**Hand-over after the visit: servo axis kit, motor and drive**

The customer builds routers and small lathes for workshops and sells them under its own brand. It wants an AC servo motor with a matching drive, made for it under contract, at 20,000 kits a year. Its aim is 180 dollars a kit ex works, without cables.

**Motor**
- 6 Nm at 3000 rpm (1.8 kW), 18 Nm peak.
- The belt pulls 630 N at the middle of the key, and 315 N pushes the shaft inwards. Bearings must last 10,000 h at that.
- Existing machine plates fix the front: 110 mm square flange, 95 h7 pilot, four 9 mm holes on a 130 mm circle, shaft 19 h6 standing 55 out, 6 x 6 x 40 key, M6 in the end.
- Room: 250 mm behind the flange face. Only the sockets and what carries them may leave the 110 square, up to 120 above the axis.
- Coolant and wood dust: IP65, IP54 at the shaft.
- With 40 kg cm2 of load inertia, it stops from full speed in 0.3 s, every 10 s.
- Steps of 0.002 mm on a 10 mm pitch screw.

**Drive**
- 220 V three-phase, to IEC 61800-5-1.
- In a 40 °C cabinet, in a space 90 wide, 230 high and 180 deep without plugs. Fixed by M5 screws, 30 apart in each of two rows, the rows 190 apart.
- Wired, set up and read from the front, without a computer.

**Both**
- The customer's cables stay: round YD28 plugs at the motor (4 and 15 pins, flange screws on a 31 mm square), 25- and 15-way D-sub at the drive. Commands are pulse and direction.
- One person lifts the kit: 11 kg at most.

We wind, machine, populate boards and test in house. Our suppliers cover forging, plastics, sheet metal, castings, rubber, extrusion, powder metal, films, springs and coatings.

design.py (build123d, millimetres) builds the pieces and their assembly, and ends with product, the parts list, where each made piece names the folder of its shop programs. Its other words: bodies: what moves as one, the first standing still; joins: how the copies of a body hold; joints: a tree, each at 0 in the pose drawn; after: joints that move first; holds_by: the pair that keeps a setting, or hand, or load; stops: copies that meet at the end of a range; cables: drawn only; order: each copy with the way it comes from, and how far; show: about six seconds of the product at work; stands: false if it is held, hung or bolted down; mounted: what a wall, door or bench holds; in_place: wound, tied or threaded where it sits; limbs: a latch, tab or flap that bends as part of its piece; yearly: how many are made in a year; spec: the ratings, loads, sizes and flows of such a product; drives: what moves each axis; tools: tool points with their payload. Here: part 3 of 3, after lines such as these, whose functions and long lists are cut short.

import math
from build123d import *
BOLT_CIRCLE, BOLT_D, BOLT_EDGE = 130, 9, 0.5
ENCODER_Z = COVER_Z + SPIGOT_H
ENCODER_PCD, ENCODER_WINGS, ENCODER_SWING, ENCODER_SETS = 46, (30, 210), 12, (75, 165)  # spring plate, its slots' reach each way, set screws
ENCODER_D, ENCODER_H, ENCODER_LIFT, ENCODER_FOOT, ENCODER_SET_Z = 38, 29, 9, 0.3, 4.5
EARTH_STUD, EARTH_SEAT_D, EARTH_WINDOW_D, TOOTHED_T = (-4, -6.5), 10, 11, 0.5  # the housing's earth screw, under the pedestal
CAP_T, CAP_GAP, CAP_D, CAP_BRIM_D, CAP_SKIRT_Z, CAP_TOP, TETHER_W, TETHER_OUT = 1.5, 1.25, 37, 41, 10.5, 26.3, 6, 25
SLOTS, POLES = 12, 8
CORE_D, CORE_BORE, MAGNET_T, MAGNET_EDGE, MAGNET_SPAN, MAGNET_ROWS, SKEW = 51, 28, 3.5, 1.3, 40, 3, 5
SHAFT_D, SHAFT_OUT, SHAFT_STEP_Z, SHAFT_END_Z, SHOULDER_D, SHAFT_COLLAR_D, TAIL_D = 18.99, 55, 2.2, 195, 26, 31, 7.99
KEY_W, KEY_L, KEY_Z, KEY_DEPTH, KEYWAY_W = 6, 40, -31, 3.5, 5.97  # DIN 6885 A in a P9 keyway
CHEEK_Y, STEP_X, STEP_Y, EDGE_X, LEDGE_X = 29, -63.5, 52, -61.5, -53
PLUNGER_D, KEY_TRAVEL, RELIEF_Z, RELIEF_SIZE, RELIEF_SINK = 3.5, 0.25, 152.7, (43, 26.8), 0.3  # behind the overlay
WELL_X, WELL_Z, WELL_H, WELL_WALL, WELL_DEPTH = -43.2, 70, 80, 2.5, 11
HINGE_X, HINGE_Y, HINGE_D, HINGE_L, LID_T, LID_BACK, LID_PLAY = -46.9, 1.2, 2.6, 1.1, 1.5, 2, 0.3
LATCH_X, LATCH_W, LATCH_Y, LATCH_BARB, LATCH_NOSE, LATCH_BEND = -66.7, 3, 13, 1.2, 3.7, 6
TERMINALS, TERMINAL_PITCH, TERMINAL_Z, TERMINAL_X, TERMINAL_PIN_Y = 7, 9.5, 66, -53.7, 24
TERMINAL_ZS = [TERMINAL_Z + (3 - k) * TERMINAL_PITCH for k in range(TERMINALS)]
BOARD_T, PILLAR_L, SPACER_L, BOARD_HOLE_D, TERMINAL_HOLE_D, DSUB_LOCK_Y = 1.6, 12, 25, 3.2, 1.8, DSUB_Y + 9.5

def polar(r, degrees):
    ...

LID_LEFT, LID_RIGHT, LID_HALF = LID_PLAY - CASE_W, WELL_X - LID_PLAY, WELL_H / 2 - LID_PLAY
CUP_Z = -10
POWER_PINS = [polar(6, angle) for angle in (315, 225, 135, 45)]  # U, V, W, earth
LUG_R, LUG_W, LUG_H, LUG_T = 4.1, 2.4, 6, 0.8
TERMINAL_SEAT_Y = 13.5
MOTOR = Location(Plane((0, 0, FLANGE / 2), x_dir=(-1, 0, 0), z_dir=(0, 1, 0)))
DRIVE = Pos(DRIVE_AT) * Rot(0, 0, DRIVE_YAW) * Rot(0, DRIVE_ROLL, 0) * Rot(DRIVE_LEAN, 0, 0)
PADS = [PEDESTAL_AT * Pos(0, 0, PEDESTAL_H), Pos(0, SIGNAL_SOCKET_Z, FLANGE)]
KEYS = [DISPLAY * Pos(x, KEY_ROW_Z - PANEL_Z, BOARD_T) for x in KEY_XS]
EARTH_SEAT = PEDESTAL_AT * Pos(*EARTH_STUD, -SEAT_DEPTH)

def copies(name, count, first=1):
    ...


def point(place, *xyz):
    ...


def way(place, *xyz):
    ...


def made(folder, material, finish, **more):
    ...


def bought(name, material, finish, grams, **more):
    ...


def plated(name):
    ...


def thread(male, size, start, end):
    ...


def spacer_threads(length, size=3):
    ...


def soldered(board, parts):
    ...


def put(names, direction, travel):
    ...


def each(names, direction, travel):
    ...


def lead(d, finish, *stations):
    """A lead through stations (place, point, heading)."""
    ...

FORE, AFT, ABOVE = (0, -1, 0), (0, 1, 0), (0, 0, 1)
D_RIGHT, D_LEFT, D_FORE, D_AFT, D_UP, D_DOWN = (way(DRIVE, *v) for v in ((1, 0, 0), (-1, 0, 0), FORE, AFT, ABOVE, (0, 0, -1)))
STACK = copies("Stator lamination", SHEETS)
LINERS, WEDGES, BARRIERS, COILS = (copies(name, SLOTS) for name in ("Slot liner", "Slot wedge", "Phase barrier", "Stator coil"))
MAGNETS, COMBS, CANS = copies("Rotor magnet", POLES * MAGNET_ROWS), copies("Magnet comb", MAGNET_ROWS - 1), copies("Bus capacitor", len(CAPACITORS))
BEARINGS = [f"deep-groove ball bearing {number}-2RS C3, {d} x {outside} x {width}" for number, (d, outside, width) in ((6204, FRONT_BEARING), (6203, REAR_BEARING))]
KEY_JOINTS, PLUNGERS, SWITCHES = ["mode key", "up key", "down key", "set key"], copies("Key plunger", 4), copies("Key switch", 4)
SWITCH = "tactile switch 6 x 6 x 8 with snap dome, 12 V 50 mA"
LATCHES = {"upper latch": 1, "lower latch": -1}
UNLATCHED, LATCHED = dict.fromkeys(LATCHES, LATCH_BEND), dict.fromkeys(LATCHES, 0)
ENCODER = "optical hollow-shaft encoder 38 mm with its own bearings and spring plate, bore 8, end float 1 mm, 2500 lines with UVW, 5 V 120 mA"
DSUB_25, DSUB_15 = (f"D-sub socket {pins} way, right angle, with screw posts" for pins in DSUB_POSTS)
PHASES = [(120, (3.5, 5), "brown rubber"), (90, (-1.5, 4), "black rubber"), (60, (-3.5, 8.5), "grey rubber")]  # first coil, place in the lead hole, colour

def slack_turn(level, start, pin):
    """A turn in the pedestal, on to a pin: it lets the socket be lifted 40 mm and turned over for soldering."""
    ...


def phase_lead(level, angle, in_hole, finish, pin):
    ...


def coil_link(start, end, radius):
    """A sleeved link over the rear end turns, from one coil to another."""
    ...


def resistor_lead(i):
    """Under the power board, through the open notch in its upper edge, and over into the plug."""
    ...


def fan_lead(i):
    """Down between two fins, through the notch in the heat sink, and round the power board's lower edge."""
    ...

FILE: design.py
def encoder_lead():
    """One turn of slack behind the encoder lets the socket be lifted for soldering."""
    turn = [(MOTOR, (*polar(26, angle), ENCODER_Z + z), (*polar(1, angle - 90), 0)) for angle, z in ((-20, 33), (-90, 33), (-170, 31))]
    return lead(5, "grey rubber", (MOTOR, (9, 11, ENCODER_Z + ENCODER_H + 3), (1, 0, 0)), *turn, (PADS[1], (-2, 4, CAP_GAP + CUP_Z), ABOVE))


product = {
    "name": "AC servo motor 110ST-M06030 with 220 V drive",
    "yearly": 20000,
    "pieces": {
        "Front shield": made("front_shield", "aluminium A356", "aluminium", inside="black paint"),  # black all over, but for the turned face, pilot and seats
        "Housing": made("housing", "aluminium 6063-T6", "black paint"),
        "Rear shield": made("rear_shield", "aluminium A356", "black paint"),
        "Encoder cover": made("encoder_cover", "aluminium A380", "black paint"),
        "Pedestal": made("pedestal", "aluminium A380", "black paint"),
        "Pedestal gasket": made("pedestal_gasket", "foam", "black rubber"),  # closed-cell EPDM
        "Dust cap": made("dust_cap", "rubber NBR", "black rubber"),
        "Stator lamination": made("lamination", "electrical steel M400-50A", "steel"),  # non-oriented silicon steel to EN 10106
        "End insulator": made("end_insulator", "PBT-GF30 V0", "#e6dcb8 plastic"),
        "Slot liner": made("slot_liner", "PET", "white plastic"),
        "Slot wedge": made("slot_wedge", "PET", "white plastic"),
        "Phase barrier": made("phase_barrier", "PET", "white plastic"),
        "Shaft": made("shaft", "steel C45", "steel"),
        "Rotor core": made("rotor_core", "structural steel S355", "steel"),
        "Magnet comb": made("magnet_comb", "PBT-GF30 V0", "#e6dcb8 plastic"),
        "Balance ring": made("balance_ring", "sintered stainless steel", "stainless steel"),
        "Rating label": made("rating_label", "PET", "#e4e4e4 plastic"),
        "Heat sink": made("heat_sink", "aluminium 6063-T6", "aluminium"),
        "Case": made("case", "PC-ABS V0", "#3a3b3e plastic"),
        "Bracket": made("bracket", "steel DC01", "nickel"),
        "Terminal cover": made("terminal_cover", "PC V0", "#26272a clear plastic"),
        "Overlay": made("overlay", "PET", "#bcd3d2 plastic"),
        "Display filter": made("display_filter", "PET", "#a3170f clear plastic"),
        "Drive label": made("drive_label", "PET", "#c8c8c4 plastic"),
        "Warning label": made("warning_label", "PET", "#f2c014 plastic"),
        "Power board": made("power_board", "FR4", "green"),
        "Control board": made("control_board", "FR4", "green"),
        "Display board": made("display_board", "FR4", "green"),
        "Stator coil": bought("enamelled copper wire 2 x 0.75 class F, 30 turns", "copper", "copper", 53),
        "Stator resin": bought("filled epoxy casting resin, class F", "epoxy", "#b8862f plastic", 23),
        "Rotor magnet": bought("NdFeB arc magnet N38SH 29 x 18 x 3.5", "NdFeB", "nickel", 11.2),
        "Rotor band": bought("aramid cord, wound wet with epoxy", "aramid cord", "#b9a24a plastic", 7, flexible=True),  # limp only until it is cured
        "Key": bought("parallel key DIN 6885 6x6x40 with lifting hole", "steel C45", "steel", 10),
        "Front bearing inner": bought(BEARINGS[0], "bearing steel 100Cr6", "steel", 51),
        "Front bearing outer": bought(BEARINGS[0], "bearing steel 100Cr6", "steel", 55),
        "Rear bearing inner": bought(BEARINGS[1], "bearing steel 100Cr6", "steel", 31),
        "Rear bearing outer": bought(BEARINGS[1], "bearing steel 100Cr6", "steel", 34),
        "Bore circlip": bought("circlip DIN 472 47x1.75", "spring steel", "blackened steel", 7, flexible=True),
        "Shaft circlip": bought("circlip DIN 471 20x1.2", "spring steel", "blackened steel", 1.3, flexible=True),
        "Wave washer": bought("wave spring washer 33 x 39.4 for a 6203, free height 3, 100 N", "spring steel", "blackened steel", 1.2),
        "Shaft seal": bought("radial lip seal TC 19x35x7 NBR", "rubber NBR", "black rubber", 7),
        "Shield O-ring": {"bought": "ORING 97.5x1.5"},
        "Cover O-ring": {"bought": "ORING 73.5x1.5"},
        "Encoder body": bought(ENCODER, "aluminium", "aluminium", 65),
        "Encoder disc": bought(ENCODER, "stainless steel", "stainless steel", 15, threads=[thread(False, 3, (*polar(8, a), ENCODER_SET_Z), (*polar(4, a), ENCODER_SET_Z)) for a in ENCODER_SETS]),
        "Power socket": bought("round flange socket YD28, 4 pins, 25 A 500 V", "zinc", "black paint", 42),
        "Encoder socket": bought("round flange socket YD28, 15 pins, 5 A", "zinc", "black paint", 42),
        "Earth lug": bought("angled ring terminal M4 for 1.5 mm2", "copper", "tin", 0.4),
        "Toothed washer": bought("toothed lock washer DIN 6797 A 4.3", "spring steel", "zinc steel", 0.1),
        "Lead grommet": bought("rubber sleeve grommet for a 14 mm hole", "rubber NBR", "black rubber", 0.7),
        "Stator pin": {"bought": "ISO2338 4x6"},
        "Shield screw": plated("ISO4762 M5x20"),  # with medium thread locker, as the cover's and the encoder's screws; those in the earth path go in dry
        "Cover screw": plated("ISO7045 M4x10"),
        "Encoder screw": plated("ISO7045 M3x5"),
        "Encoder set screw": plated("ISO4026 M3x4"),
        "Pedestal screw": plated("ISO7045 M3x8"),
        "Motor earth screw": plated("ISO7045 M4x6"),
        "Socket screw": plated("ISO7045 M3x10"),
        "Socket washer": plated("ISO7089 M3"),
        "Spring washer": bought("spring lock washer DIN 127 B 3", "spring steel", "zinc steel", 0.1),
        "Case screw": bought("countersunk cross screw ISO 7046 M3x10", "steel", "zinc steel", 0.6, threads=[thread(True, 3, (0, 0, -1.5), (0, 0, -10))]),
        "Bracket screw": plated("ISO7045 M3x5"),
        "Drive earth screw": plated("ISO7045 M4x6"),
        "Earth pillar screw": plated("ISO7045 M4x8"),
        "Fan screw": plated("ISO7045 M3x20"),
        "Module screw": plated("ISO7045 M4x6"),
        "Resistor screw": plated("ISO7045 M3x6"),
        "Board screw": plated("ISO7045 M3x6"),
        "Terminal screw": plated("ISO7045 M4x8"),
        "Display screw": plated("TAPPING 2.2x6.5"),
        "Pillar": bought("hexagon spacer M3 x 12, male and female", "brass", "brass", 2, threads=spacer_threads(PILLAR_L)),
        "Earth pillar": bought("hexagon spacer M4 x 12, male and female", "brass", "nickel", 4, threads=spacer_threads(PILLAR_L, 4)),
        "Spacer": bought("hexagon spacer M3 x 25, male and female", "brass", "brass", 4.4, threads=spacer_threads(SPACER_L)),
        "Power module": bought("IGBT module FP30R06W1E3, 600 V 30 A, with rectifier and chopper", "PBT", "#e8e6dc plastic", 24),
        "Thermal paste": bought("thermal paste, 3 W/mK", "silicone", "#b9bcc0 plastic", 0.3),
        "Fan": bought("axial fan 80 x 80 x 10, 5 V 1.2 W, with guard", "PBT", "black plastic", 35),
        "Fan socket": bought("keyed header XH 2.5, 2 way, 3 A", "PA6", "white plastic", 0.3),
        "Fan plug": bought("keyed plug XH 2.5, 2 way, 3 A", "PA6", "white plastic", 0.2),
        "Braking resistor": bought("aluminium-clad wirewound resistor 50 ohm 40 W with thermal fuse", "aluminium", "aluminium", 30),
        "Bus capacitor": bought("snap-in electrolytic capacitor 560 uF 400 V 105 C, 35 x 35", "aluminium", "black plastic", 48),
        "Terminal strip": bought("barrier terminal strip, 7 way, 9.5 pitch, 30 A 300 V, right angle", "PA6", "black plastic", 22,
                                 threads=[thread(False, 4, (TERMINAL_X, TERMINAL_SEAT_Y, z), (TERMINAL_X, TERMINAL_SEAT_Y + 10, z)) for z in TERMINAL_ZS]),
        "Resistor socket": bought("keyed header VH 3.96, 3 way, 10 A", "PA6", "white plastic", 1),
        "Resistor plug": bought("keyed plug VH 3.96, 3 way, 10 A", "PA6", "white plastic", 1),
        "Stacking header": bought("stacking pin header 2 x 10, 2.54", "PBT", "black plastic", 3),
        "Stacking socket": bought("pin socket 2 x 10, 2.54", "PBT", "black plastic", 1.6),
        "Display header": bought("shrouded board-to-board header 2 x 5, 2.54, right angle", "PBT", "black plastic", 1.3),
        "Display socket": bought("board-to-board pin socket 2 x 5, 2.54", "PBT", "black plastic", 0.8),
        "Control socket shell": bought(DSUB_25, "steel", "nickel", 6),
        "Control socket": bought(DSUB_25, "PBT", "#2a2a2a plastic", 9),
        "Feedback socket shell": bought(DSUB_15, "steel", "nickel", 5),
        "Feedback socket": bought(DSUB_15, "PBT", "#2a2a2a plastic", 6),
        "Three digits": bought("red LED display 0.36 inch, 3 digits, common cathode", "epoxy", "#8e1a14 plastic", 2.6),
        "Two digits": bought("red LED display 0.36 inch, 2 digits, common cathode", "epoxy", "#8e1a14 plastic", 1.8),
        "Key switch": bought(SWITCH, "PA6", "black plastic", 0.2),
        "Key plunger": bought(SWITCH, "PA6", "black plastic", 0.1),
    },
    "bodies": {
        "frame": ["Housing-1"],
        "rotor": ["Shaft-1", "Key-1", "Rotor core-1", *copies("Balance ring", 2), *MAGNETS, *COMBS, "Rotor band-1", "Front bearing inner-1", "Rear bearing inner-1",
                  "Shaft circlip-1", "Encoder disc-1", *copies("Encoder set screw", 2)],
        "terminal cover": ["Terminal cover-1"],
        **{name: [plunger] for name, plunger in zip(KEY_JOINTS, PLUNGERS)},
    },

    "joins": [
        *[[sheet, "Housing-1", "press"] for sheet in STACK], ["Stator pin-1", "Housing-1", "press"],  # the housing is shrunk on at 180 C
        *[[sheet, last, "glue"] for last, sheet in zip(STACK, STACK[1:])],  # a film of adhesive on their insulating coat bonds the sheets into one block
        ["Stator resin-1", "Housing-1", "glue"], ["Stator resin-1", STACK[-1], "glue"],  # holds the stack against turning and both ways along when the warm housing's grip eases
        ["Lead grommet-1", "Housing-1", "press"],
        ["End insulator-1", STACK[0], "glue"], ["End insulator-2", STACK[-1], "glue"],  # the impregnating varnish bonds the wound stator
        *[[liner, STACK[-1], "glue"] for liner in LINERS], *[[barrier, liner, "glue"] for barrier, liner in zip(BARRIERS, LINERS)],
        *[[wedge, barrier, "glue"] for wedge, barrier in zip(WEDGES, BARRIERS)],
        *[[coil, "End insulator-1", "glue"] for coil in COILS],
        ["Key-1", "Shaft-1", "press"], ["Rotor core-1", "Shaft-1", "press"],  # the core is shrunk on at 250 C, before it gets its magnets
        *[[part, "Rotor core-1", "glue"] for part in MAGNETS + COMBS + copies("Balance ring", 2)],
        ["Rotor band-1", MAGNETS[0], "glue"],
        ["Front bearing inner-1", "Shaft-1", "press"], ["Rear bearing inner-1", "Shaft-1", "press"],
        ["Bore circlip-1", "Front shield-1", "snap"], ["Shaft circlip-1", "Shaft-1", "snap"], ["Shaft seal-1", "Front shield-1", "press"],
        ["Terminal cover-1", "Case-1", "snap"],
        ["Rating label-1", "Housing-1", "glue"], ["Rating label-2", "Case-1", "glue"], ["Drive label-1", "Case-1", "glue"], ["Overlay-1", "Case-1", "glue"],
        ["Display filter-1", "Overlay-1", "glue"], ["Warning label-1", "Case-1", "glue"],
        *soldered("Power board-1", ["Power module-1", "Terminal strip-1", *CANS, "Resistor socket-1", "Fan socket-1", "Stacking header-1"]),
        *soldered("Control board-1", ["Control socket-1", "Feedback socket-1", "Stacking socket-1", "Display header-1"]),
        *soldered("Display board-1", ["Three digits-1", "Two digits-1", *SWITCHES, "Display socket-1"]),
        *[[f"{name} socket-1", f"{name} socket shell-1", "press"] for name in ("Control", "Feedback")],  # riveted by the socket's maker
        ["Resistor plug-1", "Resistor socket-1", "press"], ["Fan plug-1", "Fan socket-1", "press"],  # held by their contacts
    ],
    "joints": [
        {"name": "shaft", "type": "hinge", "on": "frame", "moves": "rotor", "at": point(MOTOR, 0, 0, 0), "axis": list(FORE)},
        {"name": "terminal cover", "type": "hinge", "on": "frame", "moves": "terminal cover", "at": point(DRIVE, HINGE_X, HINGE_Y, WELL_Z), "axis": D_UP,
         "range": [0, 100], "after": UNLATCHED, "holds_by": ["Terminal cover-1", "Case-1"]},
        *[{"name": name, "type": "slide", "on": "frame", "moves": name, "at": point(key, 0, 0, 3), "axis": D_AFT, "range": [0, KEY_TRAVEL], "holds_by": [plunger, switch]}
          for name, key, plunger, switch in zip(KEY_JOINTS, KEYS, PLUNGERS, SWITCHES)],  # the dome in each switch holds its plunger out until a finger presses the overlay
    ],
    "limbs": [{"name": name, "of": "Terminal cover-1", "box": [[LATCH_X - LATCH_W, LID_BACK + 0.2, min(0, end * WELL_H)], [LATCH_X + LATCH_W, CHEEK_Y, max(0, end * WELL_H)]],
               "at": point(DRIVE, LATCH_X, LID_BACK + 0.2, WELL_Z + end * (LID_HALF - LID_T / 2)), "axis": way(DRIVE, -end, 0, 0), "range": [0, LATCH_BEND]} for name, end in LATCHES.items()],
    "stops": [{"joint": "terminal cover", "at": 0, "between": ["Terminal cover-1", "Case-1"]}],
    "drives": [{"joint": "shaft", "by": ["Stator coil-1", "Rotor magnet-1"], "rated": 6, "peak": 18, "speed": 18000, "brake": False}],
    "order": [
        {"group": "stator", "steps": [
            {"put": STACK[:1]}, *each(STACK[1:], AFT, 5), put(LINERS, AFT, 110), put(["End insulator-1"], FORE, 15), put(["End insulator-2"], AFT, 15),
            {"put": COILS, "in_place": "wound"}, put(BARRIERS, AFT, 110), put(WEDGES, AFT, 110)]},
        {"group": "rotor", "steps": [
            {"put": ["Shaft-1"]}, *each(["Balance ring-1", "Rotor core-1"], AFT, 165),
            *[put(parts, AFT, 100) for row in range(MAGNET_ROWS) for parts in (MAGNETS[row * POLES:(row + 1) * POLES], COMBS[row:row + 1]) if parts], put(["Balance ring-2"], AFT, 70),
            {"put": ["Rotor band-1"], "in_place": "wound"}, put(["Rear bearing inner-1", "Rear bearing outer-1"], AFT, 50)]},
        {"group": "front end", "steps": [
            {"put": ["Front shield-1"]}, put(["Front bearing inner-1", "Front bearing outer-1"], AFT, 25), put(["Bore circlip-1"], AFT, 10), put(["Shield O-ring-1"], AFT, 12),
            put(["@rotor"], AFT, 85), put(["Shaft circlip-1"], FORE, 65), put(["Shaft seal-1"], FORE, 65)]},
        {"group": "rear end", "steps": [{"put": ["Rear shield-1"]}, put(["Wave washer-1", "Shield O-ring-2"], FORE, 20), put(["Cover O-ring-1"], AFT, 10)]},
        {"group": "power socket", "steps": [{"put": ["Power socket-1"]}, {"put": ["Dust cap-1"], "in_place": "opened"}]},
        {"group": "encoder socket", "steps": [{"put": ["Encoder socket-1"]}, {"put": ["Dust cap-2"], "in_place": "opened"}]},
        {"put": ["Housing-1"]},
        put(["Stator pin-1"], ABOVE, 10), put(["@stator"], AFT, 135), {"put": ["Stator resin-1"], "in_place": "poured"},  # the pin clocks the stack on its way in
        put(["@front end"], FORE, 180), put(copies("Shield screw", 4), FORE, 30),
        put(["@rear end"], AFT, 50), put(copies("Shield screw", 4, 5), AFT, 30),
        # Direct current in the winding holds the rotor at its zero; the hub is turned to the encoder's zero and clamped, and the body is trimmed in its slots
        put(["Encoder body-1", "Encoder disc-1"], AFT, 25), put(copies("Encoder screw", 2), AFT, 35),
        *[put([f"Encoder set screw-{k + 1}"], way(MOTOR, *polar(1, angle), 0), 25) for k, angle in enumerate(ENCODER_SETS)],
        put(["Encoder cover-1"], AFT, 35), put(copies("Cover screw", 4), AFT, 60),
        *each(["Pedestal gasket-1", "Pedestal-1"], ABOVE, 10), put([*copies("Pedestal screw", 2), "Lead grommet-1"], ABOVE, 35),
        *each(["Toothed washer-1", "Earth lug-1", "Motor earth screw-1"], ABOVE, 35),
        put(["@power socket"], ABOVE, 15), put(["@encoder socket"], ABOVE, 15),
        *[put(copies(name, 8), ABOVE, 35) for name in ("Socket washer", "Spring washer", "Socket screw")],
        put(["Rating label-1"], ABOVE, 10), put(["Key-1"], (-1, 0, 0), 10),
        {"group": "power stage", "steps": [
            {"put": ["Power board-1"]}, put([*CANS, "Resistor socket-1", "Fan socket-1", "Stacking header-1"], D_RIGHT, 10),
            put(["Power module-1", "Terminal strip-1"], D_LEFT, 10), put(copies("Terminal screw", TERMINALS), D_FORE, 18)]},
        {"group": "controller", "steps": [
            {"put": ["Control board-1"]}, put(["Control socket-1", "Control socket shell-1"], D_LEFT, 10), put(["Feedback socket-1", "Feedback socket shell-1"], D_LEFT, 10),
            put(["Stacking socket-1", "Display header-1"], D_LEFT, 10)]},
        {"group": "display", "steps": [
            {"put": ["Display board-1"]}, put(["Three digits-1"], D_FORE, 10), put(["Two digits-1"], D_FORE, 10),
            *[put(list(unit), D_FORE, 10) for unit in zip(SWITCHES, PLUNGERS)], put(["Display socket-1"], D_AFT, 10)]},
        {"group": "keypad", "steps": [{"put": ["Overlay-1"]}, put(["Display filter-1"], D_AFT, 10)]},
        {"group": "case", "steps": [
            {"put": ["Case-1"]}, put(["@display"], D_AFT, 160), put(copies("Display screw", 4), D_AFT, 160),
            put(["@keypad"], D_FORE, 10), put(["Drive label-1", "Rating label-2"], D_RIGHT, 10), put(["Warning label-1"], D_FORE, 10)]},
        {"group": "drive", "steps": [
            {"put": ["Heat sink-1"]}, put(["Bracket-1"], D_AFT, 15), put(copies("Bracket screw", 4), D_AFT, 15), put(copies("Toothed washer", 2, 2), D_FORE, 15),
            put(copies("Drive earth screw", 2), D_FORE, 15), put(["Fan-1"], D_LEFT, 15), put(copies("Fan screw", 4), D_LEFT, 30),
            put(["Braking resistor-1", "Toothed washer-4", *copies("Pillar", 7)], D_RIGHT, 60), put([*copies("Resistor screw", 2), "Earth pillar-1"], D_RIGHT, 60),
            {"put": ["Thermal paste-1"], "in_place": "poured"}, put(["@power stage"], D_RIGHT, 65),
            put([*copies("Module screw", 2), *copies("Board screw", 3), *copies("Spacer", 4), "Toothed washer-5", "Resistor plug-1", "Fan plug-1"], D_RIGHT, 60),
            put(["Earth pillar screw-1"], D_RIGHT, 60),
            put(["@controller"], D_RIGHT, 30), put(copies("Board screw", 4, 4), D_RIGHT, 25),
            put(["@case"], D_FORE, 160), put(["Case screw-1", "Case screw-3"], D_UP, 15), put(["Case screw-2", "Case screw-4"], D_DOWN, 15),
            put(["Terminal cover-1"], D_FORE, 25)]},
        put(["@drive"], (1, 0, 0), 30),
    ],
    "show": [{"move": {"set key": KEY_TRAVEL}, "seconds": 0.2}, {"move": {"set key": 0}, "seconds": 0.2}, {"move": {"shaft": 720}, "seconds": 1.5},
             {"move": {"shaft": 630}, "seconds": 0.4}, {"move": {"shaft": 810}, "seconds": 0.4}, {"move": {"shaft": -720}, "seconds": 1.6}, {"move": {"shaft": 0}, "seconds": 0.8},
             {"move": UNLATCHED, "seconds": 0.1}, {"move": {"terminal cover": 90}, "seconds": 0.6}, {"move": {"terminal cover": 0}, "seconds": 0.6}, {"move": LATCHED, "seconds": 0.1}],
    # Rails: mains 220 V, 8 A a line (three-phase for the full rating) at terminals L1 L2 L3 -> three 16 A fuses -> the module's rectifier -> bus 310 V, 6.5 A, 1680 uF, behind the inrush relay;
    #   15 V 0.45 A from a 10 W supply on the bus for the gate drivers and the bus-side sensors, and from it an insulated 5 V 0.95 A for relay, fan and control side; 3.3 V 0.13 A on the control board.
    # Earth: terminal PE -> 4 mm tracks on both faces -> a pillar of its own on a bare seat of the heat sink, whose front rail has two screws for the supply's and the motor's earth wires.
    # Motor, 6 A (18 A peak): the module's six 30 A IGBTs -> terminals U V W -> the kit's 3 m power cable -> power socket -> three phase leads;
    #   its earth -> lug and toothed washer on a bare seat of the housing; the pedestal is bonded by its two screws on bare seats.
    # Trips: a Hall sensor in each phase and a shunt in the bus's minus pull the timer's break input at 45 A, within 4 us. Two linear optocouplers pass on the bus
    #   (chopper on at 370 V, alarm at 390 V) and the module's thermistor (alarm at 95 C).
    # Encoder, 5 V 120 mA: its 14-wire lead -> encoder socket -> the kit's 3 m encoder cable -> 15-pin socket -> line receivers. The two 3 m cables are unplugged and the sockets capped.
    # Braking resistor, 7.4 A in pulses: the module's chopper -> keyed VH plug -> its own thermal fuse and a slow 2 A fuse on the board. Fan, 5 V 0.24 A: keyed XH plug on the power board.
    # Digits and keys, 5 V 80 mA: board-to-board header on the control board.
    # No brake or stop button: the machine's stop circuit drops its mains contactor and the enable input; the alarm output on the 25-pin socket (24 V, 50 mA) drops that contactor through a relay.
    "cables": [
        *[phase_lead(level, *phase, pin) for level, (phase, pin) in enumerate(zip(PHASES, POWER_PINS))],
        *[coil_link(first + 90 * k, first + 90 * k + 90, 41.5 - 2 * n) for n, (first, _, _) in enumerate(PHASES) for k in range(3)],
        *[coil_link(start, start + 30, 35) for start in (330, 360)],  # star point
        lead(2, "green rubber", (EARTH_SEAT, (LUG_R + LUG_T / 2, 0, TOOTHED_T + LUG_H), ABOVE), *slack_turn(3, 0, POWER_PINS[3])),
        encoder_lead(),
        *[resistor_lead(i) for i in (1, -1)],
        *[fan_lead(i) for i in (1, -1)],
    ],
    "tools": [{"on": "Shaft-1", "at": point(MOTOR, 0, 0, KEY_Z), "payload_kg": 64}],
    "spec": {
        "grams": 9600,  # motor 7.9 kg; the drive's 1.7 kg is an estimate
        "volts": 220, "watts": 1800,
        "mates": [["Front shield-1", f"PCD {BOLT_CIRCLE}"]],
        "loads": [{"on": "Shaft-1", "newtons": 630, "way": [0, 0, -1], "at": point(MOTOR, 0, 0, KEY_Z)},
                  {"on": "Shaft-1", "newtons": 315, "way": list(AFT), "at": point(MOTOR, 0, 0, -SHAFT_OUT)}, {"joint": "shaft", "newton_metres": 18}],
    },
    "stands": False,
    "mounted": ["Front shield-1", "Bracket-1"],
}
